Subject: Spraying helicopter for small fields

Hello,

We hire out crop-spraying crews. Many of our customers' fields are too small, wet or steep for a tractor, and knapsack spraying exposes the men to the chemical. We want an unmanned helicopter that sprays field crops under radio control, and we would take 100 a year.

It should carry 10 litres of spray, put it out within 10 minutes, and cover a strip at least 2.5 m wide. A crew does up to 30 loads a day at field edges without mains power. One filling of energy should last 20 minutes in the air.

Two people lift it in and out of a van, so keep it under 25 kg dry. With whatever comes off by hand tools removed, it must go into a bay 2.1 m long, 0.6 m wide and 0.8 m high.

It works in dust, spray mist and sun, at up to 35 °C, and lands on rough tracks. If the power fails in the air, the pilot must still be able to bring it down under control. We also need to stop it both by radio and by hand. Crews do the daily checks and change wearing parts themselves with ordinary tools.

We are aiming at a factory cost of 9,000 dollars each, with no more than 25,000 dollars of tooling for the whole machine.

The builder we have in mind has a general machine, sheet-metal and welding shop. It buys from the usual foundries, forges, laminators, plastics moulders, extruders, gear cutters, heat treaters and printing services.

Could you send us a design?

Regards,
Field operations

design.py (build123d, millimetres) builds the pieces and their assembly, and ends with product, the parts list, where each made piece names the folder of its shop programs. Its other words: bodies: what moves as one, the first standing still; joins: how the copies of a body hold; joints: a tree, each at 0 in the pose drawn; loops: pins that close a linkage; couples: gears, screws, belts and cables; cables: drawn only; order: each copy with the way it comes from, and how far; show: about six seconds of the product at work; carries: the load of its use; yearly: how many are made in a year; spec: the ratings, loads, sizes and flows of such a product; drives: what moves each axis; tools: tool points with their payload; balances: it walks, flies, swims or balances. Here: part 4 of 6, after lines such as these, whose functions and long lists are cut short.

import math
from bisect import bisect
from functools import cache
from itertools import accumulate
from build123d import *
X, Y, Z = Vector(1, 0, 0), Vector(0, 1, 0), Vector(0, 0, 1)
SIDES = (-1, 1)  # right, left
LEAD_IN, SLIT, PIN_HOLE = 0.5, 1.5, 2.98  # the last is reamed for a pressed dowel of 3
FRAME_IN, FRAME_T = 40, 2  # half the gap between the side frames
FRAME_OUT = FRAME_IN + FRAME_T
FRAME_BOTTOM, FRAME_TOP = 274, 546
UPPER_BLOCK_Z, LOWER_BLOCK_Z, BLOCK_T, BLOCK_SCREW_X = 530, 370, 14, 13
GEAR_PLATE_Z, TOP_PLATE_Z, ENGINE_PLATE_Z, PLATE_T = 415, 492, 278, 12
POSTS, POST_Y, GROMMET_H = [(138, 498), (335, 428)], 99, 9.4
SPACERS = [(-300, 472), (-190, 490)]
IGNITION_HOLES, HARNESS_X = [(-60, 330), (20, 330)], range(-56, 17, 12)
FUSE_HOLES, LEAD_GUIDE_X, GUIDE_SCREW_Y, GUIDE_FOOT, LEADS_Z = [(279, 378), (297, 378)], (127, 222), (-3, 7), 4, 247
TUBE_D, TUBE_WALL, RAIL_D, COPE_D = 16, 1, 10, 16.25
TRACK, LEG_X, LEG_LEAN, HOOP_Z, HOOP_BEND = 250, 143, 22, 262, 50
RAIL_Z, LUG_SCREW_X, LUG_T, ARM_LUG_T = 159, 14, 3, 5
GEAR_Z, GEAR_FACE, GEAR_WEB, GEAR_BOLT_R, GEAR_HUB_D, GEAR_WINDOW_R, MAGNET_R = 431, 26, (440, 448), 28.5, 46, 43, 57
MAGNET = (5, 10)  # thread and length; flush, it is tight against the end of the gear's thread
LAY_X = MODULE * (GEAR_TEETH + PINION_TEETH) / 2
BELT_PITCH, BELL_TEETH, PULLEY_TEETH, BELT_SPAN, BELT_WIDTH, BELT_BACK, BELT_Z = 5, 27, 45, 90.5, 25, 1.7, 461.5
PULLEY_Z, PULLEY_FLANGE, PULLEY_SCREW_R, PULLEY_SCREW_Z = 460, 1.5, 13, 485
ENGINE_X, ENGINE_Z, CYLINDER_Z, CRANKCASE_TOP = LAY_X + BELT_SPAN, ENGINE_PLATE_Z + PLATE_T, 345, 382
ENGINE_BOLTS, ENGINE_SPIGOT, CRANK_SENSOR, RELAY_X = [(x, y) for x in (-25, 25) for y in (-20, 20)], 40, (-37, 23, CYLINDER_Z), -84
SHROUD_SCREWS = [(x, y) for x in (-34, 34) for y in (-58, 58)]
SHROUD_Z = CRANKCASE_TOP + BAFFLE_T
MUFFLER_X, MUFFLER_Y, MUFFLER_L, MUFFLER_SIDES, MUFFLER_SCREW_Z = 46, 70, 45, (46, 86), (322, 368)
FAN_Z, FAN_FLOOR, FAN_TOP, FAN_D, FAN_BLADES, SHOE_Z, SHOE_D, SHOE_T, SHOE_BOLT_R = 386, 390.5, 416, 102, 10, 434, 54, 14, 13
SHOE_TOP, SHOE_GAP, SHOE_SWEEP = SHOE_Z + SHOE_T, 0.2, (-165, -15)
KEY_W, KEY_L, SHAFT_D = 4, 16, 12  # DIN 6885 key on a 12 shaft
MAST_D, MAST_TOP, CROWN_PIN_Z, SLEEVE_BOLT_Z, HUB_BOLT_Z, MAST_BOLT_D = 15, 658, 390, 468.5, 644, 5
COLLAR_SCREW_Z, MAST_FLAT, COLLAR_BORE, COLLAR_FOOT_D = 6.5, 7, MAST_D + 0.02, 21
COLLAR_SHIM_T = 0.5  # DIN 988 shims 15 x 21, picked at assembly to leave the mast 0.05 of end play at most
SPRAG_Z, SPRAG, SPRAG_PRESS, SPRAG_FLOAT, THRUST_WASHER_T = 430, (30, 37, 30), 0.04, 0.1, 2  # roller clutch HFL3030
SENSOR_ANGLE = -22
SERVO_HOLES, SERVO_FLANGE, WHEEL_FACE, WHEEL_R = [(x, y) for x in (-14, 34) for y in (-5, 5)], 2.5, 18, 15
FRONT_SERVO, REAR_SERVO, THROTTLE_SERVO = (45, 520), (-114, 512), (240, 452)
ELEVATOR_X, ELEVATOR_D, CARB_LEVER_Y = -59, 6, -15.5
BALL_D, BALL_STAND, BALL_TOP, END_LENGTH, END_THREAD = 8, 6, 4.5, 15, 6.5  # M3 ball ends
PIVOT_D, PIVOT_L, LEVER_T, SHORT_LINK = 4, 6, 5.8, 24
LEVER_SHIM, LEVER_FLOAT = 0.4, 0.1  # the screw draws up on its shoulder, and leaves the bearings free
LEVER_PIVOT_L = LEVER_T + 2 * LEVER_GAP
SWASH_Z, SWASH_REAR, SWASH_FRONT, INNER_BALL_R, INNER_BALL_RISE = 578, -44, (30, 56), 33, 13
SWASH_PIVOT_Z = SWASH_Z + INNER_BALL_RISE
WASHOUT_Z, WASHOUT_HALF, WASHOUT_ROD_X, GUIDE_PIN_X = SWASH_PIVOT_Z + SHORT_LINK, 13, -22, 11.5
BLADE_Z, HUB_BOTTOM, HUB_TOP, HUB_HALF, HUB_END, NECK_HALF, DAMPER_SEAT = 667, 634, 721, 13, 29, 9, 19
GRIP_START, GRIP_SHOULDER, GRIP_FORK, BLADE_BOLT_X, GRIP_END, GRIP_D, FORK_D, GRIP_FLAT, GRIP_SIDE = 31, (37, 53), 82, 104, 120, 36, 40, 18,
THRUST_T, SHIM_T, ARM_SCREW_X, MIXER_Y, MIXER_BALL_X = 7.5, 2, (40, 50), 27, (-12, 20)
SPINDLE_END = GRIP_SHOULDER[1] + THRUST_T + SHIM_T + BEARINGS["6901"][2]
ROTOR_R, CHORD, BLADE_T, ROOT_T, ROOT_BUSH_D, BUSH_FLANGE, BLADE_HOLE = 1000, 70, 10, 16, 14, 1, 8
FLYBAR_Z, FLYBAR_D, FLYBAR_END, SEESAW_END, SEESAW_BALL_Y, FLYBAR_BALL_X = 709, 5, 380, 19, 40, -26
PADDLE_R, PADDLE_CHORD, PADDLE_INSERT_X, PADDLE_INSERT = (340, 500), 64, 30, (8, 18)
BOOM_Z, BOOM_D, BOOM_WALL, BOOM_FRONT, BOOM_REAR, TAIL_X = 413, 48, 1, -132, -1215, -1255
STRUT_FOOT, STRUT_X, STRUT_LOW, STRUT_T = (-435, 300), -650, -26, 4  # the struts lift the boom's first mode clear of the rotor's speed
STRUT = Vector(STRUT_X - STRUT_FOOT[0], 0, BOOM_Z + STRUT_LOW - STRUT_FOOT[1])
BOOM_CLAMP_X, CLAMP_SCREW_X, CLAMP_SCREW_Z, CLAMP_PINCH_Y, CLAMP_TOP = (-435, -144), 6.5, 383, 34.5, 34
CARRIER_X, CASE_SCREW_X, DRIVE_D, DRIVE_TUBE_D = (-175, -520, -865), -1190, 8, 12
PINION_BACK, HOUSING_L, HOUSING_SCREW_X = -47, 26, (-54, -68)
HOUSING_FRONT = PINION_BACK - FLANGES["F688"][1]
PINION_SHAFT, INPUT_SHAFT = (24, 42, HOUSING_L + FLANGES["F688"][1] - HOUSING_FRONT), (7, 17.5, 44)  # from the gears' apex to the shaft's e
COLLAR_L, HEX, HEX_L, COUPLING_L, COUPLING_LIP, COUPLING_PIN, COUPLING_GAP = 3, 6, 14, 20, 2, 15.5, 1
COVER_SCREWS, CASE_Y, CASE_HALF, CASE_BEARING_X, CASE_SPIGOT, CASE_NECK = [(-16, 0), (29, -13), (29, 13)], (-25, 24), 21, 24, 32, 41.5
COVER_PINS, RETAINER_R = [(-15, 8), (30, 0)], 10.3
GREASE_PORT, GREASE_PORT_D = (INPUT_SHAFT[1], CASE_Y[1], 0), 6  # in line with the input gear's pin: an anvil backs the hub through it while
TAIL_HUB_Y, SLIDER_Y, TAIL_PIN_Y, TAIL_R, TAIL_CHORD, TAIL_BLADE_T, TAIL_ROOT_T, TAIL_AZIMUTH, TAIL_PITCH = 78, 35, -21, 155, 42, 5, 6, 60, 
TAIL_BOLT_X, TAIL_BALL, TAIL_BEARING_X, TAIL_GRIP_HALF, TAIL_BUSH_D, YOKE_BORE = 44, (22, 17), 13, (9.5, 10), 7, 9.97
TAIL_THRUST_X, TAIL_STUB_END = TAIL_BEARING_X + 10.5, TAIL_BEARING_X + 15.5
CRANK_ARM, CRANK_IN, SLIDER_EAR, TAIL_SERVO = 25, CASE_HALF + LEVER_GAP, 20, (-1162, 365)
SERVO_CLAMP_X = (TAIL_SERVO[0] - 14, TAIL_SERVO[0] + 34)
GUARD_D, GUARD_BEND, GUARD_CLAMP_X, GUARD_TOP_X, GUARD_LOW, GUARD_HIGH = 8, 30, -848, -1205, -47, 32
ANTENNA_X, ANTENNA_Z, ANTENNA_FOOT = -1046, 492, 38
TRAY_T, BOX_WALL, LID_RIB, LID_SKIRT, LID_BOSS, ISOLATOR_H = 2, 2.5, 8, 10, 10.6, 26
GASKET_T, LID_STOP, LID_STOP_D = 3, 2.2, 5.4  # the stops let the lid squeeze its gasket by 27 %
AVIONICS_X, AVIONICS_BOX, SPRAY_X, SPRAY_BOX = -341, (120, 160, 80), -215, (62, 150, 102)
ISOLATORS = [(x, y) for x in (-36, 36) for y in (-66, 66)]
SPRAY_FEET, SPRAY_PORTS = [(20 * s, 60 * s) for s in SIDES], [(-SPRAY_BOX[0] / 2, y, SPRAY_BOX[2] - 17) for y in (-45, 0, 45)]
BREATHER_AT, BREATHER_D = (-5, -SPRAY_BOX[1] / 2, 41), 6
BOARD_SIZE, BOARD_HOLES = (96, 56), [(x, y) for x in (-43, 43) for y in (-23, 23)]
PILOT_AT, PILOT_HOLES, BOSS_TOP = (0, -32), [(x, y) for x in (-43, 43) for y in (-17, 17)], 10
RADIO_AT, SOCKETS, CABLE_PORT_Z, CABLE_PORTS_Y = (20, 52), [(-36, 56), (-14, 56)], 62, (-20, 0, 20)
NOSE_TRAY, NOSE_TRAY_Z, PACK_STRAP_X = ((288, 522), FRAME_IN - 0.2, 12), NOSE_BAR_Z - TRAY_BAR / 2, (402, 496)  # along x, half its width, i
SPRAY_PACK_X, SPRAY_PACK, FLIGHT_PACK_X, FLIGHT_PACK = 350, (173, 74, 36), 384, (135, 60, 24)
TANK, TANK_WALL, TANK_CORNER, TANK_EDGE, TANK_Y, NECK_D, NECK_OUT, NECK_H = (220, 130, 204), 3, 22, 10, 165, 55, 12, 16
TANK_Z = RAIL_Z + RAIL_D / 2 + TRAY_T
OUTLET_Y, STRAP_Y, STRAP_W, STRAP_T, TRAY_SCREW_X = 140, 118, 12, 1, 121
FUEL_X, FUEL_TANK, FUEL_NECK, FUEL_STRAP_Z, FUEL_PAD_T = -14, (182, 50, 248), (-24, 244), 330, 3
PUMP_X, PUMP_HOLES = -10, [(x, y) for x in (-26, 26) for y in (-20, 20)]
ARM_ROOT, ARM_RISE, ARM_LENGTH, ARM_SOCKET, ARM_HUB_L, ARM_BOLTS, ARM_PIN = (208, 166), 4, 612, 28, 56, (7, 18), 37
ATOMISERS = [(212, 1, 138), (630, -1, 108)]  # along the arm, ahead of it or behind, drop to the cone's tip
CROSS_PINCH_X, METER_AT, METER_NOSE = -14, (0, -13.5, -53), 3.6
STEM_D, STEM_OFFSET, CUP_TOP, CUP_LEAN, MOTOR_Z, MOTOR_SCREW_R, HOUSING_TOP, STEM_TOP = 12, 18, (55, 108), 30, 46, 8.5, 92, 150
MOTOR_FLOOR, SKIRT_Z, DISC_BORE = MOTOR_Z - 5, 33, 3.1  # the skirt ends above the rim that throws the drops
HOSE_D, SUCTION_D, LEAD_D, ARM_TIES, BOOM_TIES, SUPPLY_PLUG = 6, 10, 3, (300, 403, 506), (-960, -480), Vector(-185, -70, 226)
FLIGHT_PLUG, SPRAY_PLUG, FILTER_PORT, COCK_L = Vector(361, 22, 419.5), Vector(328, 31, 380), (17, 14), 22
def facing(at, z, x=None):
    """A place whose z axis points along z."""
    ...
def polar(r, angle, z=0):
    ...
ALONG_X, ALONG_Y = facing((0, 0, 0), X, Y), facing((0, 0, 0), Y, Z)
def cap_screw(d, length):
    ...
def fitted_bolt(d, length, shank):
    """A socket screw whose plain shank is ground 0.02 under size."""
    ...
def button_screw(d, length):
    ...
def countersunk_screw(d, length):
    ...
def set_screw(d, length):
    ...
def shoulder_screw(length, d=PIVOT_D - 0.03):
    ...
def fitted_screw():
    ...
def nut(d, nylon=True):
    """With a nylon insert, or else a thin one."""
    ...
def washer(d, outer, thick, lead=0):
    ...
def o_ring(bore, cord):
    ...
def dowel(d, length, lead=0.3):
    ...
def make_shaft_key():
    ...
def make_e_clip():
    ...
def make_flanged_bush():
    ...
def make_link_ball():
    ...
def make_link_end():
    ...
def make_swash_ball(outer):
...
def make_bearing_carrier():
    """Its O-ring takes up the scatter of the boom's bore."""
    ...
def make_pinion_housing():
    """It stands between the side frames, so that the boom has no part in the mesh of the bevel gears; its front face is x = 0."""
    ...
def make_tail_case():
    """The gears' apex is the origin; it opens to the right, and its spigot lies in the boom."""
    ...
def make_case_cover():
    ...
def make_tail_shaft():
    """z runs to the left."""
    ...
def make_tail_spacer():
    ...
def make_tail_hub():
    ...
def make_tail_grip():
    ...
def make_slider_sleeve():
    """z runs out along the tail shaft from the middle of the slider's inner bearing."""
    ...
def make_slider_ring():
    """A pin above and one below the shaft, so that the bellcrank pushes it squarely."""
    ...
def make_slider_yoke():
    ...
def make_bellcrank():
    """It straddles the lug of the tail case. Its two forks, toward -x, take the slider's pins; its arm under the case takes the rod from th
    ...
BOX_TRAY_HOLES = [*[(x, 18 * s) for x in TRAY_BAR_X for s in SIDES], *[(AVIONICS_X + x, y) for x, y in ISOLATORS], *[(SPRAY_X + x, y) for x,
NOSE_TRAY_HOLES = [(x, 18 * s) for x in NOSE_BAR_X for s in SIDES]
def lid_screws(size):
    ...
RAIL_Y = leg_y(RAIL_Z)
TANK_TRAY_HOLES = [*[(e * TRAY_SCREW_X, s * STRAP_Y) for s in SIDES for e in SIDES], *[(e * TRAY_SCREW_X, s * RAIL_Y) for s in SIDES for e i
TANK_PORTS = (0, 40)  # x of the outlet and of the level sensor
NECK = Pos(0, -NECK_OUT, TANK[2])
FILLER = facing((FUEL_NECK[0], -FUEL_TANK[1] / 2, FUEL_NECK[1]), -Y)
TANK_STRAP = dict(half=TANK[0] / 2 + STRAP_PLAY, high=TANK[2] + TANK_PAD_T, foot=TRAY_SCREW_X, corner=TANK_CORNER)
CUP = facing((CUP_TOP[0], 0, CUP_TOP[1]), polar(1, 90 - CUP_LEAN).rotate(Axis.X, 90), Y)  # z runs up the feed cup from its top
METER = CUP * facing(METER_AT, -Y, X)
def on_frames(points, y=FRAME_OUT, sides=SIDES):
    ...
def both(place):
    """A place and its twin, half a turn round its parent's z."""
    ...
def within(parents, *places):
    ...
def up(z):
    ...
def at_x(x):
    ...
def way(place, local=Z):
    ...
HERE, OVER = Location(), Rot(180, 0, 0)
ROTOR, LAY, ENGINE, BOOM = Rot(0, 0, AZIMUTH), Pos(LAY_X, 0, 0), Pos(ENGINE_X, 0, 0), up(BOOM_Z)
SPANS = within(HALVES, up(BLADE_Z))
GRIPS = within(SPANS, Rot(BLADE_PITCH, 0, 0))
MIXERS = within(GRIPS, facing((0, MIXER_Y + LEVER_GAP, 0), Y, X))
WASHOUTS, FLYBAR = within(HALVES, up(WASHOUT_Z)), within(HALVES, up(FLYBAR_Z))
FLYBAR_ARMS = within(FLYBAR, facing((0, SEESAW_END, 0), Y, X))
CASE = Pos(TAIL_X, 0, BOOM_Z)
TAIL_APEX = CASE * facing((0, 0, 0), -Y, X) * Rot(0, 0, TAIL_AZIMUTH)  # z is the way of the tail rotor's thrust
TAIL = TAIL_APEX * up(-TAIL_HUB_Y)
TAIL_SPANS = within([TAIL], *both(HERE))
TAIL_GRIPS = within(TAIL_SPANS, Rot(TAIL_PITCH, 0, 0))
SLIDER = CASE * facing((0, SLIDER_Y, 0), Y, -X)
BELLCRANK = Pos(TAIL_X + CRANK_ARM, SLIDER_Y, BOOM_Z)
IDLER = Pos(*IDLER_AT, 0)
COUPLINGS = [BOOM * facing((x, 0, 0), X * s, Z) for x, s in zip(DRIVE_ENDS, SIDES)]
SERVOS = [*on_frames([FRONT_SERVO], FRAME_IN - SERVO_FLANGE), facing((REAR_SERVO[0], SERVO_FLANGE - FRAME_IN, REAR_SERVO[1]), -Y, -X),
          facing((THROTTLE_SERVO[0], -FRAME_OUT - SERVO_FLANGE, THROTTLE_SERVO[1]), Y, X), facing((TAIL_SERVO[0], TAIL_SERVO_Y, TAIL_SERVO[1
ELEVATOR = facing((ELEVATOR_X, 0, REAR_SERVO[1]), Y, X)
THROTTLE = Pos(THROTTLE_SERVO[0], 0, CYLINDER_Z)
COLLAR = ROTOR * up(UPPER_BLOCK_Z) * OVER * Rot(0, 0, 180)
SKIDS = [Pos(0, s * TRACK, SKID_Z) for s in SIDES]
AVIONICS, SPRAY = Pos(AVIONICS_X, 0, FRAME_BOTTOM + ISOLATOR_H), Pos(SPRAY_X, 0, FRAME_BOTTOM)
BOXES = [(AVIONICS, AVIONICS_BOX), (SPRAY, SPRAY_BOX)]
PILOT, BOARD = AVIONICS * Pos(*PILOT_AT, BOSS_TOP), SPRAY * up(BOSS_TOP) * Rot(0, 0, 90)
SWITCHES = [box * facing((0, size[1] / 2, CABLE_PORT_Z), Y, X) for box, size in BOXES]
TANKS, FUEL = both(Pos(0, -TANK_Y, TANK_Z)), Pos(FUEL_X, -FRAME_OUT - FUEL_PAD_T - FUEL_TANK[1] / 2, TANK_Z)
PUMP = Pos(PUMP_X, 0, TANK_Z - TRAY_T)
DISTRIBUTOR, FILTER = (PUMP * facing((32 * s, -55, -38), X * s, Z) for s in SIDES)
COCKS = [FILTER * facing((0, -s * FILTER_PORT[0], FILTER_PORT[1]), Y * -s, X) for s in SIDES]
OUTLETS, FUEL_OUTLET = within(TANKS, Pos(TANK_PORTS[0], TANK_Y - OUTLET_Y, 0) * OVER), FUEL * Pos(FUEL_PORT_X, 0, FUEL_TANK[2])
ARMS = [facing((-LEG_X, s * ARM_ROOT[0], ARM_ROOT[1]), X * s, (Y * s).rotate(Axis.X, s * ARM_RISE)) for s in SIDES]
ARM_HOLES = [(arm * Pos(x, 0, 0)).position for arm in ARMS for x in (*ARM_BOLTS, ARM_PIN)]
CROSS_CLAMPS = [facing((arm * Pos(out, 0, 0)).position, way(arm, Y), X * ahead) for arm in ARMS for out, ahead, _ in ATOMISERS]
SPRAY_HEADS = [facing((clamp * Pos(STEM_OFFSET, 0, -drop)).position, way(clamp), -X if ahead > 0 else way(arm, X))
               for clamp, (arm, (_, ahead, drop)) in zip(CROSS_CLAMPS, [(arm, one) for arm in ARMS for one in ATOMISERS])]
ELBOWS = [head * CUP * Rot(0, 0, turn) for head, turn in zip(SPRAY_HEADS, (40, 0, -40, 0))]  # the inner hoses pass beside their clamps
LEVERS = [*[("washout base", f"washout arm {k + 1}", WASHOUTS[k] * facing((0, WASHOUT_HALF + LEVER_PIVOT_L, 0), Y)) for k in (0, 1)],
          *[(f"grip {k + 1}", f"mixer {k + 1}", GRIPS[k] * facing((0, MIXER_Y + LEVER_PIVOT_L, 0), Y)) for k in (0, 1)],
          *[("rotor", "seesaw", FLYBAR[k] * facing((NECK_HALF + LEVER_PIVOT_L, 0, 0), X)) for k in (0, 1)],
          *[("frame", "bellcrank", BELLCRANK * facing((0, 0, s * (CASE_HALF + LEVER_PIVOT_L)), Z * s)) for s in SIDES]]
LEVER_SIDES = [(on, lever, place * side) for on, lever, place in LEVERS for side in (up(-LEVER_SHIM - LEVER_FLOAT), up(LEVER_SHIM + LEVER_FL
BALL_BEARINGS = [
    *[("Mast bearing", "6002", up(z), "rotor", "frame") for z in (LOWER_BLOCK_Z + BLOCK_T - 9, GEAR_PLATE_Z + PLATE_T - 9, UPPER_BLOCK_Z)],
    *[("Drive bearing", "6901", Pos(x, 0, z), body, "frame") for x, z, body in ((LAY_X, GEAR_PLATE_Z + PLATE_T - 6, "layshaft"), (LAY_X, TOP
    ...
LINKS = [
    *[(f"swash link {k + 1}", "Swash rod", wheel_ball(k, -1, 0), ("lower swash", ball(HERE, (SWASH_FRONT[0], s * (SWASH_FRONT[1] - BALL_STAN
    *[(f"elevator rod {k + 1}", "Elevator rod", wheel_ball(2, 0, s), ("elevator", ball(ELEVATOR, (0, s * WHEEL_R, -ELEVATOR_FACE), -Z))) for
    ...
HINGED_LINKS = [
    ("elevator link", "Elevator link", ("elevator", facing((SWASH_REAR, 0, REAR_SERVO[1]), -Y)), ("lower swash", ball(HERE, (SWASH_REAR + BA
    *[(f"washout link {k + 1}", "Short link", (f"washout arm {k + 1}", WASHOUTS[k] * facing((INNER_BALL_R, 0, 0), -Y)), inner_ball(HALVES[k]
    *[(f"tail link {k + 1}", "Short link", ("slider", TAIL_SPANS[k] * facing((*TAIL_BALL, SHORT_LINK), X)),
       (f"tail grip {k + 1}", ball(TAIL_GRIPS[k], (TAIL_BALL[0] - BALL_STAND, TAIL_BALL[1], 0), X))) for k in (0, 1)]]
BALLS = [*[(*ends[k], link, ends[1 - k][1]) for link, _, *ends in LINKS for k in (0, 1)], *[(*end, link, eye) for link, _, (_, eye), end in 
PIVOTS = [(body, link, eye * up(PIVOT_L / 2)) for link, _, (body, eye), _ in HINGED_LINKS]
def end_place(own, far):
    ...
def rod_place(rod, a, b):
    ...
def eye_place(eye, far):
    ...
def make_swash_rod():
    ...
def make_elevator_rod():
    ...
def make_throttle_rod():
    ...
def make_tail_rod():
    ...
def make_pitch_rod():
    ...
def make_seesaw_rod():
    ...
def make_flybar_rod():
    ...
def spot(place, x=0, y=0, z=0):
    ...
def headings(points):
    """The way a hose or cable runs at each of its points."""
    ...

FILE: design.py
def on_arm(k, out, aft=0, high=0):
    return spot(ARMS[k], out, high) - X * aft


def on_head(k, x, inboard, z):
    """A point of an inner atomiser's frame, shifted toward the mast; of an outer one's, shifted forward."""
    return spot(SPRAY_HEADS[k], x, 0, z) + (X if k % 2 else -way(ARMS[k // 2], X)) * inboard


def delivery(k):
    """From the distributor, behind the leg and along the arm to atomiser k."""
    arm, s = k // 2, SIDES[k // 2]
    port, elbow = spot(DISTRIBUTOR, z=(24, 10)[k % 2]), ELBOWS[k]
    start = [port + Y * s * 10, port + Y * s * 24]
    if k % 2:
        run = [(-80, s * 130, 108), (-150, s * 172, 116), on_arm(arm, 0, 36, -8), on_arm(arm, 55, 24, 22), on_arm(arm, 130, 8, 12), on_arm(arm, ATOMISERS[0][0], 2, 16), on_arm(arm, 270, 0, 11.5),
               *[on_arm(arm, out, 0, (TUBE_D + HOSE_D) / 2) for out in ARM_TIES], on_arm(arm, 530, 0, 11.5), on_arm(arm, 565, 0, 16), on_arm(arm, 600, -2, 36), on_head(k, 6, 13, 154)]
    else:
        run = [(-92, s * 118, 126), (-152, s * 160, 134), on_arm(arm, -8, 25, 8), on_arm(arm, 60, 8, 34), on_head(k, -4, 90, 182), on_head(k, 22, 44, 166)]
    return [*start, *run, spot(elbow, 0, 26, 23), spot(elbow, 0, 10, 23)]


CARB_INLET = Vector(THROTTLE_SERVO[0], 0, CYLINDER_Z - 18)
HOSES = {
    "Right suction hose": [spot(OUTLETS[0], z=8), spot(OUTLETS[0], z=26), (4, -142, 95), (42, -150, 62), (82, -156, 80), (60, -146, 118), spot(COCKS[0], z=COCK_L + 17), spot(COCKS[0], z=COCK_L)],
    "Left suction hose": [spot(OUTLETS[1], z=8), spot(OUTLETS[1], z=26), (-12, 134, 92), (10, 100, 56), (52, 64, 66), (44, 32, 112), spot(COCKS[1], z=COCK_L + 17), spot(COCKS[1], z=COCK_L)],
    "Fuel hose": [spot(FUEL_OUTLET, z=8), spot(FUEL_OUTLET, z=24), (66, -72, 464), (100, -72, 440), (108, -70, 340), (116, -64, 264), (170, -48, 238), (228, -12, 256), CARB_INLET - Z * 18, CARB_INLET - Z * 2],
    **{f"{side} {which} hose": delivery(2 * a + b) for a, side in enumerate(("Right", "Left")) for b, which in enumerate(("inner", "outer"))}}
CLIPPED = list(HOSES)[:3]
HOSE_CLIPS = [facing(a, b - a) * up(2) for name in CLIPPED for a, b in (HOSES[name][:2], HOSES[name][:-3:-1])]


def hose_path(name):
    """Straight at its ends; between each two points a pair of arcs."""
    first, *bends, last = map(Vector, HOSES[name])
    ways = [(bends[0] - first).normalized(), *headings(bends)[1:-1], (last - bends[-1]).normalized()]
    with BuildLine() as path:
        Line(first, bends[0])
        for a, b, out, into in zip(bends, bends[1:], ways, ways[1:]):
            chord = b - a
            ahead = chord.dot(out + into)
            reach = chord.length ** 2 / (ahead + math.sqrt(ahead ** 2 + 2 * (1 - out.dot(into)) * chord.length ** 2))
            middle = (a + b + (out - into) * reach) / 2
            for end, heading in ((a, out), (b, -into)):
                Line(end, middle) if heading.cross(middle - end).length < 1e-3 else TangentArc(end, middle, tangent=heading)
        Line(bends[-1], last)
    return path.wire()


@cache
def make_hose(name):
    (start, onward, *_), (d, wall) = map(Vector, HOSES[name]), (SUCTION_D, 1.5) if name in CLIPPED else (HOSE_D, 1)
    with BuildPart() as part:
        with BuildSketch(Plane(start, z_dir=onward - start)) as section:
            Circle(d / 2)
            Circle(d / 2 - wall, mode=Mode.SUBTRACT)
        sweep(section.sketch, hose_path(name))
    return part.part


def rods(name):
    return [rod_place(rod, a, b) for _, rod, (_, a), (_, b) in LINKS if rod == name]


def eyes(name):
    return [eye_place(eye, far) for _, piece, (_, eye), (_, far) in HINGED_LINKS if piece == name]


AT = {
    "Side frame": [facing((0, y, 0), -Y, X) for y in (-FRAME_IN, FRAME_OUT)],
    "Mast block": [up(LOWER_BLOCK_Z), up(UPPER_BLOCK_Z + BLOCK_T) * OVER],
    "Gear plate": [up(GEAR_PLATE_Z)],
    "Top plate": [up(TOP_PLATE_Z)],
    "Engine plate": [up(ENGINE_PLATE_Z)],
    "Lead guide": [Pos(x, 0, ENGINE_PLATE_Z) for x in LEAD_GUIDE_X],
    "Guide screw": [Pos(x, y, ENGINE_PLATE_Z - GUIDE_FOOT) * OVER for x in LEAD_GUIDE_X for y in GUIDE_SCREW_Y],
    "Frame spacer": [facing((x, 0, z), Y) for x, z in SPACERS + FUEL_SCREWS + LUG_SCREWS[:2] + POSTS[1:] + [STRUT_FOOT]],
    "Tray bar": [Pos(x, 0, z) for x, z in TRAY_BARS],
    "Frame screw": on_frames(FRAME_SCREWS) + on_frames(FUEL_SCREWS, sides=[1]),
    "Fitted screw": on_frames(FITTED_SCREWS),
    "Canopy post": on_frames(POSTS),
    "Hoop": [Pos(e * LEG_X, 0, 0) for e in SIDES],
    "Skid": SKIDS,
    "Rail": both(Pos(0, -RAIL_Y, RAIL_Z) * Rot(-LEG_LEAN, 0, 0)),
    "Frame lug": on_frames([(e * LEG_X, HOOP_Z) for e in SIDES], sides=[-1]) + [facing((e * LEG_X, FRAME_OUT, HOOP_Z), Y, -X) for e in SIDES],
    "Arm lug": ARMS,
    "Lug screw": on_frames(LUG_SCREWS, FRAME_OUT + LUG_T),
    "Tube plug": within(SKIDS, facing(SKID[0], -X), facing(SKID[2], Vector(SKID[2]) - Vector(SKID[1]))) + within(ARMS, at_x(ARM_SOCKET + ARM_LENGTH)),
    "Engine": [ENGINE],
    "Crankshaft": [ENGINE],
    "Throttle lever": [THROTTLE],
    "Engine bolt": [ENGINE * facing((x, y, ENGINE_PLATE_Z), -Z) for x, y in ENGINE_BOLTS],
    "Right muffler": [HERE],
    "Left muffler": [HERE],
    "Muffler screw": [ENGINE * facing((MUFFLER_X + MUFFLER_L, s * MUFFLER_Y, z), X) for s in SIDES for z in MUFFLER_SCREW_Z],
    "Ignition": [Pos(0, FRAME_OUT, 0)],
    "Harness block": [Pos(0, FRAME_IN, 0)],
    "Ignition screw": on_frames(IGNITION_HOLES, FRAME_OUT + 3, [1]),
    "Crank sensor": [ENGINE * facing(CRANK_SENSOR, X, Z)],
    "Fuse block": [Pos(0, FRAME_IN, 0)],
    "Fuse block screw": on_frames(FUSE_HOLES, sides=[1]),
    "Shaft key": [ENGINE * Pos(SHAFT_D / 2 - 2.5, 0, FAN_Z + 12), LAY * Pos(SHAFT_D / 2 - 2.5, 0, BELT_Z + 13)],
    "Fan": [ENGINE],
    "Fan washer": [ENGINE * up(FAN_Z + 24)],
    "Fan screw": [ENGINE * up(FAN_Z + 26)],
    "Baffle": [ENGINE * up(SHROUD_Z)],
    "Shroud": [ENGINE],
    "Shroud screw": [ENGINE * Pos(x, y, SHROUD_Z + 3) for x, y in SHROUD_SCREWS],
    "Clutch shoe": [ENGINE * up(SHOE_Z)],
    "Shoe screw": [ENGINE * Pos(0, s * SHOE_BOLT_R, SHOE_TOP) for s in SIDES],
    "Clutch bell": [ENGINE],
    "Clutch liner": [ENGINE * up(SHOE_Z - 1)],
    "Clutch shaft": [ENGINE],
    "Bell pulley": [ENGINE],
    "Pulley screw": [ENGINE * Pos(polar(PULLEY_SCREW_R, 90 * k, PULLEY_SCREW_Z)) for k in range(4)],
    "Belt": [Pos(LAY_X, 0, BELT_Z)],
    "Idler": [IDLER],
    "Idler stud": [IDLER],
    "Idler washer": [IDLER * up(IDLER_ENDS[0]) * OVER],
    "Idler screw": [IDLER * up(IDLER_ENDS[0] - 0.8) * OVER],
    "Stud washer": [IDLER * up(TOP_PLATE_Z + PLATE_T)],
    "Stud nut": [IDLER * up(TOP_PLATE_Z + PLATE_T + 1.6)],
    "Layshaft": [LAY],
    "Pulley": [LAY],
    "Shaft shim": [shaft * up(TOP_PLATE_Z - 1) for shaft in (LAY, ENGINE)],
    "Main gear": [HERE],
    "Gear hub": [HERE],
    "Gear screw": [facing(polar(GEAR_BOLT_R, 60 * k, GEAR_WEB[0]), -Z) for k in range(6)],
    "Sprag bearing": [up(SPRAG_Z + SPRAG_FLOAT)],
    "Freewheel sleeve": [ROTOR],
    "Thrust washer": [up(SPRAG_Z - THRUST_WASHER_T)],
    "Gear magnet": [Pos(MAGNET_R, 0, GEAR_Z) * OVER],
    "Speed sensor": [Pos(polar(MAGNET_R, SENSOR_ANGLE, GEAR_PLATE_Z))],
    "Mast": [ROTOR],
    "Mast shim": [up(GEAR_PLATE_Z + PLATE_T)],
    "Mast collar": [COLLAR],
    "Collar shim": [up(SLEEVE_TOP)],
    "Collar screw": [COLLAR * facing(polar(r + 6, a, COLLAR_SCREW_Z), polar(1, a)) for r, a in ((MAST_FLAT, 0), (MAST_D / 2, 90))],
    "Crown gear": [ROTOR * BOOM * OVER],
    "Crown pin": [ROTOR * facing((0, -16, CROWN_PIN_Z), Y)],
    "Servo": SERVOS,
    "Servo output": SERVOS,
    "Servo wheel": SERVOS[2:4],
    "Servo arm": [SERVOS[k] * Rot(0, 0, turn) for k, turn in ((0, 90), (1, 90), (4, 180))],
    "Wheel screw": within(SERVOS, up(WHEEL_FACE)),
    "Nut plate": SERVOS[:4],
    "Servo screw": [servo * Pos(x, y, SERVO_FLANGE + FRAME_T * (k < 4)) for k, servo in enumerate(SERVOS) for x, y in SERVO_HOLES],
    "Elevator bush": on_frames([(ELEVATOR_X, REAR_SERVO[1])]),
    "Elevator shaft": [ELEVATOR],
    "Elevator clip": [ELEVATOR * up(FRAME_OUT + 1.07)],
    "Elevator arm": [ELEVATOR * up(PIVOT_L / 2)],
    "Elevator lever": [ELEVATOR * up(-ELEVATOR_FACE)],
    "Elevator screw": [ELEVATOR * facing((-8.5, 0, z), -X) for z in ELEVATOR_FLATS],
    "Swash ball": [up(SWASH_PIVOT_Z)],
    "Swash race": [up(SWASH_PIVOT_Z)],
    "Swash outer": [up(SWASH_Z)],
    "Swash inner": [ROTOR * up(SWASH_Z)],
    "Washout base": WASHOUTS[:1],
    "Washout arm": WASHOUTS,
    "Guide pin": [ROTOR * Pos(GUIDE_PIN_X, 0, HUB_BOTTOM + 8 - 32)],
    "Rotor hub": [ROTOR],
    "Hub bolt": [ROTOR * facing((0, HUB_HALF, z), Y) for z in (HUB_BOLT_Z, SLEEVE_BOLT_Z)],
    "Hub washer": [ROTOR * facing((0, -HUB_HALF, z), -Y) for z in (HUB_BOLT_Z, SLEEVE_BOLT_Z)],
    "Hub nut": [ROTOR * facing((0, -HUB_HALF - 1, z), -Y) for z in (HUB_BOLT_Z, SLEEVE_BOLT_Z)],
    "Head cap": [ROTOR * up(HUB_TOP)],
    "Cap screw": [up(HUB_TOP + 3.5)],
    "Damper": within(SPANS, at_x(HUB_END - 8)),
    "Spindle": [SPANS[0] * ALONG_X],
    "Spindle shim": within(SPANS, at_x(HUB_END), at_x(GRIP_SHOULDER[1] + THRUST_T)),
    "Thrust race": within(GRIPS, at_x(GRIP_SHOULDER[1])),
    "Thrust cage": within(GRIPS, at_x(GRIP_SHOULDER[1] + 2)),
    "Spindle washer": within(SPANS, at_x(SPINDLE_END)),
    "Spindle bolt": within(SPANS, at_x(SPINDLE_END + 1.6)),
    "Blade grip": GRIPS,
    "Pitch arm": GRIPS,
    "Pitch arm screw": within(GRIPS, *[facing((x, GRIP_SIDE + 7.5, 0), Y) for x in ARM_SCREW_X]),
    "Mixer": MIXERS,
    "Main blade": within(GRIPS, Pos(BLADE_BOLT_X, 0, 0)),
    "Root bush": within(GRIPS, *[facing((BLADE_BOLT_X, 0, s * GRIP_FLAT), Z * s, X) for s in SIDES]),
    "Blade bolt": within(GRIPS, Pos(BLADE_BOLT_X, 0, GRIP_FLAT + BUSH_FLANGE)),
    "Blade nut": within(GRIPS, Pos(BLADE_BOLT_X, 0, -GRIP_FLAT - BUSH_FLANGE) * OVER),
    "Seesaw": FLYBAR[:1],
    "Flybar": [FLYBAR[0] * ALONG_Y],
    "Flybar arm": FLYBAR_ARMS,
    "Flybar arm screw": within(FLYBAR_ARMS, facing((0, -FLYBAR_D / 2 - 4, 4.5), -Y)),
    "Paddle nut": within(FLYBAR, facing((0, PADDLE_R[0], 0), -Y)),
    "Paddle": within(FLYBAR, Pos(0, PADDLE_R[0], 0) * Rot(0, 0, 90)),
    "Paddle insert": within(FLYBAR, Pos(0, PADDLE_R[0] + PADDLE_INSERT_X + PADDLE_INSERT[0] / 2, 0) * Rot(0, 0, 90)),
    "Link ball": [place for _, place, _, _ in BALLS],
    "Link end": [end_place(place, far) for _, place, _, far in BALLS],
    "Ball screw": [place * up(BALL_TOP) for _, place, _, _ in BALLS],
    "Pivot screw": [place for _, _, place in PIVOTS],
    "Lever screw": [place for _, _, place in LEVERS],
    "Lever shim": [side for _, _, side in LEVER_SIDES],
    "Swash rod": rods("Swash rod"),
    "Elevator rod": rods("Elevator rod"),
    "Throttle rod": rods("Throttle rod"),
    "Tail rod": rods("Tail rod"),
    "Pitch rod": rods("Pitch rod"),
    "Seesaw rod": rods("Seesaw rod"),
    "Flybar rod": rods("Flybar rod"),
    "Elevator link": eyes("Elevator link"),
    "Short link": eyes("Short link"),
    "Boom clamp": [BOOM * Pos(x, 0, 0) for x in BOOM_CLAMP_X],
    "Boom clamp screw": [BOOM * Pos(x, CLAMP_PINCH_Y, 10) for x in BOOM_CLAMP_X],
    "Boom screw": [BOOM * Pos(x, 0, CLAMP_TOP) for x in BOOM_CLAMP_X],
    "Boom": [BOOM],
    "Strut clamp": [BOOM * Pos(STRUT_X, 0, 0)],
    "Boom strut": [facing((STRUT_FOOT[0], s * FRAME_OUT, STRUT_FOOT[1]), Y * s, STRUT) for s in SIDES],
    "Strut screw": on_frames([STRUT_FOOT, (STRUT_X, BOOM_Z + STRUT_LOW)], FRAME_OUT + STRUT_T),
    "Pinion housing": [BOOM * Pos(HOUSING_FRONT, 0, 0)],
    "Bearing carrier": [BOOM * at_x(x) for x in CARRIER_X],
    "Carrier ring": [BOOM * at_x(x + 6) for x in CARRIER_X],
    "Drive tube": [BOOM],
    "Tube coupling": COUPLINGS,
    "Coupling pin": within(COUPLINGS, facing((0, -6, -COUPLING_PIN), Y)),
    "Pinion shaft": [BOOM * facing((0, 0, 0), -X, Z)],
    "Input shaft": [CASE * facing((0, 0, 0), X, -Z)],
    "Input spacer": [CASE * ALONG_X],
    "Retainer screw": [CASE * facing((INPUT_SHAFT[2], 0, s * RETAINER_R), X) for s in SIDES],
    "Tail pinion": [BOOM * facing((0, 0, 0), -X, Z)],
    "Tail input gear": [CASE * facing((0, 0, 0), X, -Z)],
    "Tail output gear": [TAIL_APEX],
    "Tail pin": [*[BOOM * facing((x, -7, 0), Y) for x in (TAIL_X + INPUT_SHAFT[1], -PINION_SHAFT[1])], *[TAIL_APEX * facing((0, -7, -y), Y) for y in (TAIL_PIN_Y, TAIL_HUB_Y)],
                 *[SLIDER * facing((0, s * (SLIDER_EAR - 7), 0), Y * s) for s in SIDES]],
    "Tail case": [CASE],
    "Case screw": on_frames([(CASE_SCREW_X, BOOM_Z)], BOOM_D / 2),
    "Case cover": [CASE],
    "Cover screw": [CASE * facing((x, CASE_Y[0] - 3, z), -Y) for x, z in COVER_SCREWS],
    "Grease plug": [CASE * facing(GREASE_PORT, Y)],
    "Cover pin": [CASE * facing((x, CASE_Y[0] + 5, z), -Y) for x, z in COVER_PINS],
    "Tail shaft": [TAIL_APEX * OVER],
    "Tail spacer": [TAIL_APEX * up(5.03 - CASE_Y[1])],
    "Slider sleeve": [SLIDER],
    "Slider ring": [SLIDER],
    "Slider yoke": [TAIL * up(SHORT_LINK)],
    "Bellcrank": [BELLCRANK],
    "Tail hub": [TAIL],
    "Tail grip": TAIL_GRIPS,
    "Tail thrust shim": within(TAIL_GRIPS, at_x(TAIL_THRUST_X - 0.5)),
    "Tail thrust race": within(TAIL_GRIPS, at_x(TAIL_THRUST_X)),
    "Tail thrust cage": within(TAIL_GRIPS, at_x(TAIL_THRUST_X + 1.4)),
    "Tail grip washer": within(TAIL_SPANS, at_x(TAIL_STUB_END)),
    "Tail grip screw": within(TAIL_SPANS, at_x(TAIL_STUB_END + 1)),
    "Tail blade": within(TAIL_GRIPS, Pos(TAIL_BOLT_X, 0, 0)),
    "Tail root bush": within(TAIL_GRIPS, *[facing((TAIL_BOLT_X, 0, s * TAIL_GRIP_HALF[1]), Z * s, X) for s in SIDES]),
    "Tail blade bolt": within(TAIL_GRIPS, Pos(TAIL_BOLT_X, 0, -TAIL_GRIP_HALF[1] - BUSH_FLANGE) * OVER),
    "Tail blade nut": within(TAIL_GRIPS, Pos(TAIL_BOLT_X, 0, TAIL_GRIP_HALF[1] + BUSH_FLANGE)),
    "Servo clamp": [BOOM * Pos(x, 0, 0) for x in SERVO_CLAMP_X],
    "Guard clamp": [BOOM * Pos(GUARD_CLAMP_X, 0, 0)],
    "Guard top clamp": [BOOM * Pos(GUARD_TOP_X, 0, 0)],
    "Antenna clamp": [BOOM * Pos(ANTENNA_X, 0, 0)],
    "Pinch screw": [BOOM * facing((x, -7, z), -Y) for x, z in (*[(x, 31.5) for x in SERVO_CLAMP_X], (GUARD_CLAMP_X, 32), (GUARD_TOP_X, GUARD_HIGH + 8.5), (ANTENNA_X, -31.5), (STRUT_X, 32))],
    "Tail guard": [HERE],
    "Guard screw": [BOOM * facing((GUARD_CLAMP_X, 0, GUARD_LOW - GUARD_D / 2 - 6), -Z)],
    "Compass": [BOOM * Pos(ANTENNA_X, 0, 0)],
    "Antenna post": [BOOM * Pos(ANTENNA_X, 0, ANTENNA_FOOT + 2)],
    "Antenna": [Pos(ANTENNA_X, 0, ANTENNA_Z + 3)],
    "Box tray": [up(FRAME_BOTTOM)],
    "Box tray screw": [Pos(x, y, FRAME_BOTTOM - TRAY_T) * OVER for x, y in BOX_TRAY_HOLES[:4]],
    "Isolator": [AVIONICS * Pos(x, y, -ISOLATOR_H) for x, y in ISOLATORS],
    "Isolator screw": [AVIONICS * facing((x, y, z), Z * s) for z, s in ((-ISOLATOR_H - TRAY_T, -1), (BOX_WALL, 1)) for x, y in ISOLATORS],
    "Avionics box": [AVIONICS],
    "Avionics gasket": [AVIONICS * up(AVIONICS_BOX[2])],
    "Avionics lid": [AVIONICS * up(AVIONICS_BOX[2] + LID_STOP)],
    "Spray board": [BOARD],
    "Autopilot": [PILOT],
    "Board screw": [board * Pos(x, y, t) for board, holes, t in ((BOARD, BOARD_HOLES, 1.6), (PILOT, PILOT_HOLES, 3)) for x, y in holes],
    "Radio": [AVIONICS * facing((RADIO_AT[0], BOX_WALL - AVIONICS_BOX[1] / 2, RADIO_AT[1]), -Y, X)],
    "Aerial": [AVIONICS * facing((RADIO_AT[0], -AVIONICS_BOX[1] / 2, RADIO_AT[1]), -Y, X)],
    "Data socket": [AVIONICS * facing((x, -AVIONICS_BOX[1] / 2, z), -Y, X) for x, z in SOCKETS],
    "Stop switch": SWITCHES,
    "Switch nut": SWITCHES,
    "Cable grommet": [*[AVIONICS * facing((AVIONICS_BOX[0] / 2, y, CABLE_PORT_Z), -X) for y in CABLE_PORTS_Y], AVIONICS * facing((-AVIONICS_BOX[0] / 2, 0, CABLE_PORT_Z), X), *[SPRAY * facing(port, X) for port in SPRAY_PORTS]],
    "Spray box": [SPRAY],
    "Breather": [SPRAY * facing(BREATHER_AT, -Y, X)],
    "Spray gasket": [SPRAY * up(SPRAY_BOX[2])],
    "Spray lid": [SPRAY * up(SPRAY_BOX[2] + LID_STOP)],
    "Lid screw": [box * Pos(x, y, size[2] + LID_STOP + BOX_WALL) for box, size in BOXES for x, y in lid_screws(size)],
    "Spray box screw": [SPRAY * Pos(x, y, BOX_WALL) for x, y in SPRAY_FEET],
    "Nose tray": [up(NOSE_TRAY_Z)],
    "Nose tray screw": [Pos(x, y, NOSE_TRAY_Z - TRAY_T) * OVER for x, y in NOSE_TRAY_HOLES],
    "Spray battery": [Pos(SPRAY_PACK_X, 0, NOSE_TRAY_Z - TRAY_T) * OVER],
    "Flight battery": [Pos(FLIGHT_PACK_X, 0, NOSE_TRAY_Z)],
    "Pack strap": [Pos(x, 0, NOSE_TRAY_Z) for x in PACK_STRAP_X],
    "Tank tray": [up(TANK_Z)],
    "Rail screw": [Pos(x, y, TANK_Z) for x, y in TANK_TRAY_HOLES[4:8]],

    "Tank": TANKS,
    "Tank neck": within(TANKS, NECK),
    "Tank cap": within(TANKS, NECK * up(2)),
    "Hose tail": OUTLETS,
    "Fuel pickup": [FUEL_OUTLET],
    "Level sensor": within(TANKS, Pos(TANK_PORTS[1], TANK_Y - OUTLET_Y, 0) * OVER),
    "Tank strap": [Pos(0, s * STRAP_Y, TANK_Z) for s in SIDES],
    "Tank pad": [Pos(0, s * STRAP_Y, TANK_Z + TANK_STRAP["high"]) * OVER for s in SIDES],
    "Strap screw": [Pos(x, y, TANK_Z + STRAP_T) for x, y in TANK_TRAY_HOLES[:4]],
    "Fuel pad": on_frames([(FUEL_X, FUEL_STRAP_Z)], sides=[-1]),
    "Fuel tank": [FUEL],
    "Fuel neck": [FUEL * FILLER],
    "Fuel cap": [FUEL * FILLER * up(2)],
    "Fuel strap": on_frames([(FUEL_X, FUEL_STRAP_Z)], sides=[-1]),
    "Fuel strap screw": on_frames(FUEL_SCREWS, FRAME_OUT + STRAP_T, [-1]),
    "Pump": [PUMP],
    "Pump screw": [PUMP * Pos(x, y, TRAY_T) for x, y in PUMP_HOLES],
    "Filter": [FILTER],
    "Distributor": [DISTRIBUTOR],
    "Tank cock": COCKS,
    "Arm hub": ARMS,
    "Spray arm": ARMS,
    "Arm bolt": [facing(p - X * 12, -X) for p in ARM_HOLES],
    "Lock nut": [*[facing((x, y, z), -Z) for z, holes in ((TANK_Z - TRAY_T, TANK_TRAY_HOLES[:4]), (FRAME_BOTTOM - TRAY_T, BOX_TRAY_HOLES[-2:])) for x, y in holes], *[facing(p + X * 12, X) for p in ARM_HOLES]],
    "Cross clamp": CROSS_CLAMPS,
    "Cross clamp bolt": within(CROSS_CLAMPS, Pos(CROSS_PINCH_X, 0, 11)),
    "Cross clamp screw": within(CROSS_CLAMPS, facing((STEM_OFFSET + STEM_D / 2 + 5.98, 0, 0), X)),
    "Atomiser body": SPRAY_HEADS,
    "Metering ring": within(SPRAY_HEADS, METER * up(-9)),
    "Metering insert": within(SPRAY_HEADS, METER),
    "Elbow insert": within(SPRAY_HEADS, CUP),
    "Atomiser motor": within(SPRAY_HEADS, up(MOTOR_Z)),
    "Atomiser rotor": within(SPRAY_HEADS, up(MOTOR_Z)),
    "Motor screw": within(SPRAY_HEADS, *[Pos(0, s * MOTOR_SCREW_R, MOTOR_FLOOR) * OVER for s in SIDES]),
    "Atomiser cap": SPRAY_HEADS,
    "Stem bung": within(SPRAY_HEADS, up(STEM_TOP)),
    "Atomiser screw": within(SPRAY_HEADS, *[facing((0, 17 * s, HOUSING_TOP - 4), Y * s) for s in SIDES]),
    "Atomiser disc": SPRAY_HEADS,
    "Metering screw": within(SPRAY_HEADS, METER),
    "Hose elbow": ELBOWS,
    "Right suction hose": [HERE],
    "Left suction hose": [HERE],
    "Fuel hose": [HERE],
    "Right inner hose": [HERE],
    "Right outer hose": [HERE],
    "Left inner hose": [HERE],
    "Left outer hose": [HERE],
    "Hose clip": HOSE_CLIPS,
    "Arm tie": within(ARMS, *[at_x(out) * up(-2) for out in ARM_TIES]),
    "Boom tie": [BOOM * facing((x - 2, 0, 0), X, -Z) for x in BOOM_TIES],
    "Supply plug": [Pos(at) for at in (SUPPLY_PLUG, FLIGHT_PLUG, SPRAY_PLUG)],
    "Canopy right": [HERE],
    "Canopy left": [HERE],
    "Seam tape": [HERE],
    "Right heat shield": [HERE],
    "Left heat shield": [HERE],
    "Canopy grommet": on_frames(POSTS, POST_Y),
    "Canopy screw": on_frames(POSTS, POST_Y + GROMMET_H),
    **{f"{name} {ring}": [place for other, _, place, _, _ in BALL_BEARINGS if other == name] for name, *_ in BALL_BEARINGS for ring in ("inner", "outer")}}

if __name__ == "__main__":
    assembly = Compound(children=[
        *[place * make_side_frame() for place in AT["Side frame"]],  # Side frame
        *[place * make_mast_block() for place in AT["Mast block"]],  # Mast block
        *[place * make_gear_plate() for place in AT["Gear plate"]],  # Gear plate
        *[place * make_top_plate() for place in AT["Top plate"]],  # Top plate
        *[place * make_engine_plate() for place in AT["Engine plate"]],  # Engine plate
        *[place * make_lead_guide() for place in AT["Lead guide"]],  # Lead guide
        *[place * button_screw(4, 10) for place in AT["Guide screw"]],  # Guide screw
        *[place * make_frame_spacer() for place in AT["Frame spacer"]],  # Frame spacer
        *[place * make_tray_bar() for place in AT["Tray bar"]],  # Tray bar
        *[place * button_screw(4, 12) for place in AT["Frame screw"]],  # Frame screw
        *[place * fitted_screw() for place in AT["Fitted screw"]],  # Fitted screw
        *[place * make_canopy_post() for place in AT["Canopy post"]],  # Canopy post
        *[place * make_hoop() for place in AT["Hoop"]],  # Hoop
        *[place * make_skid() for place in AT["Skid"]],  # Skid
        *[place * make_rail() for place in AT["Rail"]],  # Rail
        *[place * make_frame_lug() for place in AT["Frame lug"]],  # Frame lug
        *[place * make_arm_lug() for place in AT["Arm lug"]],  # Arm lug
        *[place * cap_screw(4, 14) for place in AT["Lug screw"]],  # Lug screw
        *[place * make_tube_plug() for place in AT["Tube plug"]],  # Tube plug
        *[place * make_engine() for place in AT["Engine"]],  # Engine
        *[place * make_crankshaft() for place in AT["Crankshaft"]],  # Crankshaft
        *[place * make_throttle_lever() for place in AT["Throttle lever"]],  # Throttle lever
        *[place * cap_screw(6, 25) for place in AT["Engine bolt"]],  # Engine bolt
        *[place * make_muffler(-1) for place in AT["Right muffler"]],  # Right muffler
        *[place * make_muffler(1) for place in AT["Left muffler"]],  # Left muffler
        *[place * cap_screw(5, 55) for place in AT["Muffler screw"]],  # Muffler screw
        *[place * make_ignition() for place in AT["Ignition"]],  # Ignition
        *[place * make_harness_block() for place in AT["Harness block"]],  # Harness block
        *[place * cap_screw(4, 14) for place in AT["Ignition screw"]],  # Ignition screw
        *[place * make_speed_sensor() for place in AT["Crank sensor"]],  # Crank sensor
        *[place * make_fuse_block() for place in AT["Fuse block"]],  # Fuse block
        *[place * button_screw(4, 10) for place in AT["Fuse block screw"]],  # Fuse block screw
        *[place * make_shaft_key() for place in AT["Shaft key"]],  # Shaft key
        *[place * make_fan() for place in AT["Fan"]],  # Fan
        *[place * washer(6.4, 16, 2) for place in AT["Fan washer"]],  # Fan washer
        *[place * cap_screw(6, 14) for place in AT["Fan screw"]],  # Fan screw
        *[place * make_baffle() for place in AT["Baffle"]],  # Baffle
        *[place * make_shroud() for place in AT["Shroud"]],  # Shroud
        *[place * cap_screw(4, 12) for place in AT["Shroud screw"]],  # Shroud screw
        *[place * make_clutch_shoe() for place in AT["Clutch shoe"]],  # Clutch shoe
        *[place * cap_screw(4, 25) for place in AT["Shoe screw"]],  # Shoe screw
        *[place * make_clutch_bell() for place in AT["Clutch bell"]],  # Clutch bell
        *[place * make_clutch_liner() for place in AT["Clutch liner"]],  # Clutch liner
        *[place * make_clutch_shaft() for place in AT["Clutch shaft"]],  # Clutch shaft
        *[place * make_bell_pulley() for place in AT["Bell pulley"]],  # Bell pulley
        *[place * cap_screw(4, 30) for place in AT["Pulley screw"]],  # Pulley screw
        *[place * make_belt() for place in AT["Belt"]],  # Belt
        *[place * make_idler() for place in AT["Idler"]],  # Idler
        *[place * make_idler_stud() for place in AT["Idler stud"]],  # Idler stud
        *[place * washer(4.3, 9, 0.8) for place in AT["Idler washer"]],  # Idler washer
        *[place * button_screw(4, 8) for place in AT["Idler screw"]],  # Idler screw
        *[place * washer(6.4, 12, 1.6) for place in AT["Stud washer"]],  # Stud washer
        *[place * nut(6) for place in AT["Stud nut"]],  # Stud nut
        *[place * make_layshaft() for place in AT["Layshaft"]],  # Layshaft
        *[place * make_pulley() for place in AT["Pulley"]],  # Pulley
        *[place * make_shaft_shim() for place in AT["Shaft shim"]],  # Shaft shim
        *[place * make_main_gear() for place in AT["Main gear"]],  # Main gear
        *[place * make_gear_hub() for place in AT["Gear hub"]],  # Gear hub
        *[place * cap_screw(4, 14) for place in AT["Gear screw"]],  # Gear screw
        *[place * washer(SPRAG[0] + 0.03, *SPRAG[1:], 0.3) for place in AT["Sprag bearing"]],  # Sprag bearing
        *[place * make_freewheel_sleeve() for place in AT["Freewheel sleeve"]],  # Freewheel sleeve
        *[place * washer(MAST_D + 0.2, 42, THRUST_WASHER_T) for place in AT["Thrust washer"]],  # Thrust washer
        *[place * set_screw(*MAGNET) for place in AT["Gear magnet"]],  # Gear magnet
        *[place * make_speed_sensor() for place in AT["Speed sensor"]],  # Speed sensor
        *[place * make_mast() for place in AT["Mast"]],  # Mast
        *[place * make_mast_shim() for place in AT["Mast shim"]],  # Mast shim
        *[place * make_mast_collar() for place in AT["Mast collar"]],  # Mast collar
        *[place * washer(MAST_D + 0.1, COLLAR_FOOT_D, COLLAR_SHIM_T) for place in AT["Collar shim"]],  # Collar shim
        *[place * set_screw(4, 6) for place in AT["Collar screw"]],  # Collar screw
        *[place * bevel_gear(1.5, 45, 15, 12, MAST_D, 34, BOOM_Z - LOWER_BLOCK_Z - BLOCK_T, (3.95, BOOM_Z - CROWN_PIN_Z)) for place in AT["Crown gear"]],  # Crown gear
        *[place * dowel(4, 32) for place in AT["Crown pin"]],  # Crown pin
        *[place * make_servo() for place in AT["Servo"]],  # Servo
        *[place * make_servo_output() for place in AT["Servo output"]],  # Servo output
        *[place * make_servo_wheel() for place in AT["Servo wheel"]],  # Servo wheel
        *[place * make_servo_wheel(True) for place in AT["Servo arm"]],  # Servo arm
        *[place * button_screw(3, 6) for place in AT["Wheel screw"]],  # Wheel screw
        *[place * make_nut_plate() for place in AT["Nut plate"]],  # Nut plate
        *[place * cap_screw(3, 10) for place in AT["Servo screw"]],  # Servo screw
        *[place * make_flanged_bush() for place in AT["Elevator bush"]],  # Elevator bush
        *[place * make_elevator_shaft() for place in AT["Elevator shaft"]],  # Elevator shaft
        *[place * make_e_clip() for place in AT["Elevator clip"]],  # Elevator clip
        *[place * make_elevator_arm() for place in AT["Elevator arm"]],  # Elevator arm
        *[place * make_elevator_lever() for place in AT["Elevator lever"]],  # Elevator lever
        *[place * set_screw(3, 6) for place in AT["Elevator screw"]],  # Elevator screw
        *[place * make_swash_ball(False) for place in AT["Swash ball"]],  # Swash ball
        *[place * make_swash_ball(True) for place in AT["Swash race"]],  # Swash race
        *[place * make_swash_outer() for place in AT["Swash outer"]],  # Swash outer
        *[place * make_swash_inner() for place in AT["Swash inner"]],  # Swash inner
        *[place * make_washout_base() for place in AT["Washout base"]],  # Washout base
        *[place * make_washout_arm() for place in AT["Washout arm"]],  # Washout arm
        *[place * dowel(3, 32) for place in AT["Guide pin"]],  # Guide pin
        *[place * make_rotor_hub() for place in AT["Rotor hub"]],  # Rotor hub
        *[place * fitted_bolt(5, 35, 2 * HUB_HALF + 0.5) for place in AT["Hub bolt"]],  # Hub bolt
        *[place * washer(5.3, 10, 1) for place in AT["Hub washer"]],  # Hub washer
        *[place * nut(5) for place in AT["Hub nut"]],  # Hub nut
        *[place * make_head_cap() for place in AT["Head cap"]],  # Head cap
        *[place * countersunk_screw(3, 8) for place in AT["Cap screw"]],  # Cap screw
        *[place * washer(SHAFT_D, 20, 8, 0.5) for place in AT["Damper"]],  # Damper
        *[place * make_spindle() for place in AT["Spindle"]],  # Spindle
        *[place * make_spindle_shim() for place in AT["Spindle shim"]],  # Spindle shim
        *[place * washer(12.3, 23, 2) for place in AT["Thrust race"]],  # Thrust race
        *[place * washer(SHAFT_D, 22.8, THRUST_T - 2) for place in AT["Thrust cage"]],  # Thrust cage
        *[place * washer(8.4, 16, 1.6) for place in AT["Spindle washer"]],  # Spindle washer
        *[place * cap_screw(8, 16) for place in AT["Spindle bolt"]],  # Spindle bolt
        *[place * make_blade_grip() for place in AT["Blade grip"]],  # Blade grip
        *[place * make_pitch_arm() for place in AT["Pitch arm"]],  # Pitch arm
        *[place * cap_screw(4, 12) for place in AT["Pitch arm screw"]],  # Pitch arm screw
        *[place * make_mixer() for place in AT["Mixer"]],  # Mixer
        *[place * rotor_blade(**MAIN_BLADE) for place in AT["Main blade"]],  # Main blade
        *[place * make_root_bush() for place in AT["Root bush"]],  # Root bush
        *[place * fitted_bolt(8, 50, 37.5) for place in AT["Blade bolt"]],  # Blade bolt
        *[place * nut(8) for place in AT["Blade nut"]],  # Blade nut
        *[place * make_seesaw() for place in AT["Seesaw"]],  # Seesaw
        *[place * make_flybar() for place in AT["Flybar"]],  # Flybar
        *[place * make_flybar_arm() for place in AT["Flybar arm"]],  # Flybar arm
        *[place * set_screw(3, 4) for place in AT["Flybar arm screw"]],  # Flybar arm screw
        *[place * nut(5, False) for place in AT["Paddle nut"]],  # Paddle nut
        *[place * make_paddle() for place in AT["Paddle"]],  # Paddle
        *[place * make_paddle_insert() for place in AT["Paddle insert"]],  # Paddle insert
        *[place * make_link_ball() for place in AT["Link ball"]],  # Link ball
        *[place * make_link_end() for place in AT["Link end"]],  # Link end
        *[place * cap_screw(3, 16) for place in AT["Ball screw"]],  # Ball screw
        *[place * shoulder_screw(PIVOT_L) for place in AT["Pivot screw"]],  # Pivot screw
        *[place * shoulder_screw(LEVER_PIVOT_L, PIVOT_D - 0.01) for place in AT["Lever screw"]],  # Lever screw
        *[place * washer(PIVOT_D + 0.05, 5.2, LEVER_SHIM) for place in AT["Lever shim"]],  # Lever shim
        *[place * make_swash_rod() for place in AT["Swash rod"]],  # Swash rod
        *[place * make_elevator_rod() for place in AT["Elevator rod"]],  # Elevator rod
        *[place * make_throttle_rod() for place in AT["Throttle rod"]],  # Throttle rod
        *[place * make_tail_rod() for place in AT["Tail rod"]],  # Tail rod
        *[place * make_pitch_rod() for place in AT["Pitch rod"]],  # Pitch rod
        *[place * make_seesaw_rod() for place in AT["Seesaw rod"]],  # Seesaw rod
        *[place * make_flybar_rod() for place in AT["Flybar rod"]],  # Flybar rod
        *[place * make_elevator_link() for place in AT["Elevator link"]],  # Elevator link
        *[place * make_short_link() for place in AT["Short link"]],  # Short link
        *[place * make_boom_clamp() for place in AT["Boom clamp"]],  # Boom clamp
        *[place * cap_screw(4, 20) for place in AT["Boom clamp screw"]],  # Boom clamp screw
        *[place * button_screw(4, 12) for place in AT["Boom screw"]],  # Boom screw
        *[place * make_boom() for place in AT["Boom"]],  # Boom
        *[place * make_strut_clamp() for place in AT["Strut clamp"]],  # Strut clamp
        *[place * make_boom_strut() for place in AT["Boom strut"]],  # Boom strut
        *[place * button_screw(4, 16) for place in AT["Strut screw"]],  # Strut screw
        *[place * make_pinion_housing() for place in AT["Pinion housing"]],  # Pinion housing
        *[place * make_bearing_carrier() for place in AT["Bearing carrier"]],  # Bearing carrier
        *[place * o_ring(41, 2.5) for place in AT["Carrier ring"]],  # Carrier ring
        *[place * make_drive_tube() for place in AT["Drive tube"]],  # Drive tube
        *[place * make_tube_coupling() for place in AT["Tube coupling"]],  # Tube coupling
        *[place * dowel(2, 12) for place in AT["Coupling pin"]],  # Coupling pin
        *[place * make_pinion_shaft() for place in AT["Pinion shaft"]],  # Pinion shaft
        *[place * make_input_shaft() for place in AT["Input shaft"]],  # Input shaft
        *[place * make_input_spacer() for place in AT["Input spacer"]],  # Input spacer
        *[place * button_screw(3, 6) for place in AT["Retainer screw"]],  # Retainer screw
        *[place * bevel_gear(1.5, 15, 45, 12, DRIVE_D, 17, -PINION_BACK, (PIN_HOLE, PINION_SHAFT[1])) for place in AT["Tail pinion"]],  # Tail pinion
        *[place * bevel_gear(1, 30, 18, 5.5, DRIVE_D, 16, CASE_BEARING_X, (PIN_HOLE, INPUT_SHAFT[1])) for place in AT["Tail input gear"]],  # Tail input gear
        *[place * bevel_gear(1, 18, 30, 5.5, DRIVE_D, 14, -CASE_Y[0], (PIN_HOLE, -TAIL_PIN_Y)) for place in AT["Tail output gear"]],  # Tail output gear
        *[place * dowel(3, 14) for place in AT["Tail pin"]],  # Tail pin
        *[place * make_tail_case() for place in AT["Tail case"]],  # Tail case
        *[place * button_screw(3, 6) for place in AT["Case screw"]],  # Case screw
        *[place * make_case_cover() for place in AT["Case cover"]],  # Case cover
        *[place * button_screw(3, 8) for place in AT["Cover screw"]],  # Cover screw
        *[place * set_screw(GREASE_PORT_D, 6) for place in AT["Grease plug"]],  # Grease plug
        *[place * dowel(3, 8) for place in AT["Cover pin"]],  # Cover pin
        *[place * make_tail_shaft() for place in AT["Tail shaft"]],  # Tail shaft
        *[place * make_tail_spacer() for place in AT["Tail spacer"]],  # Tail spacer
        *[place * make_slider_sleeve() for place in AT["Slider sleeve"]],  # Slider sleeve
        *[place * make_slider_ring() for place in AT["Slider ring"]],  # Slider ring
        *[place * make_slider_yoke() for place in AT["Slider yoke"]],  # Slider yoke
        *[place * make_bellcrank() for place in AT["Bellcrank"]],  # Bellcrank
        *[place * make_tail_hub() for place in AT["Tail hub"]],  # Tail hub
        *[place * make_tail_grip() for place in AT["Tail grip"]],  # Tail grip
        *[place * washer(12, 15.8, 0.5) for place in AT["Tail thrust shim"]],  # Tail thrust shim
        *[place * washer(8.2, 15.8, 1.4) for place in AT["Tail thrust race"]],  # Tail thrust race
        *[place * washer(8, 15.8, 3.6) for place in AT["Tail thrust cage"]],  # Tail thrust cage
        *[place * washer(4.2, 12, 1) for place in AT["Tail grip washer"]],  # Tail grip washer
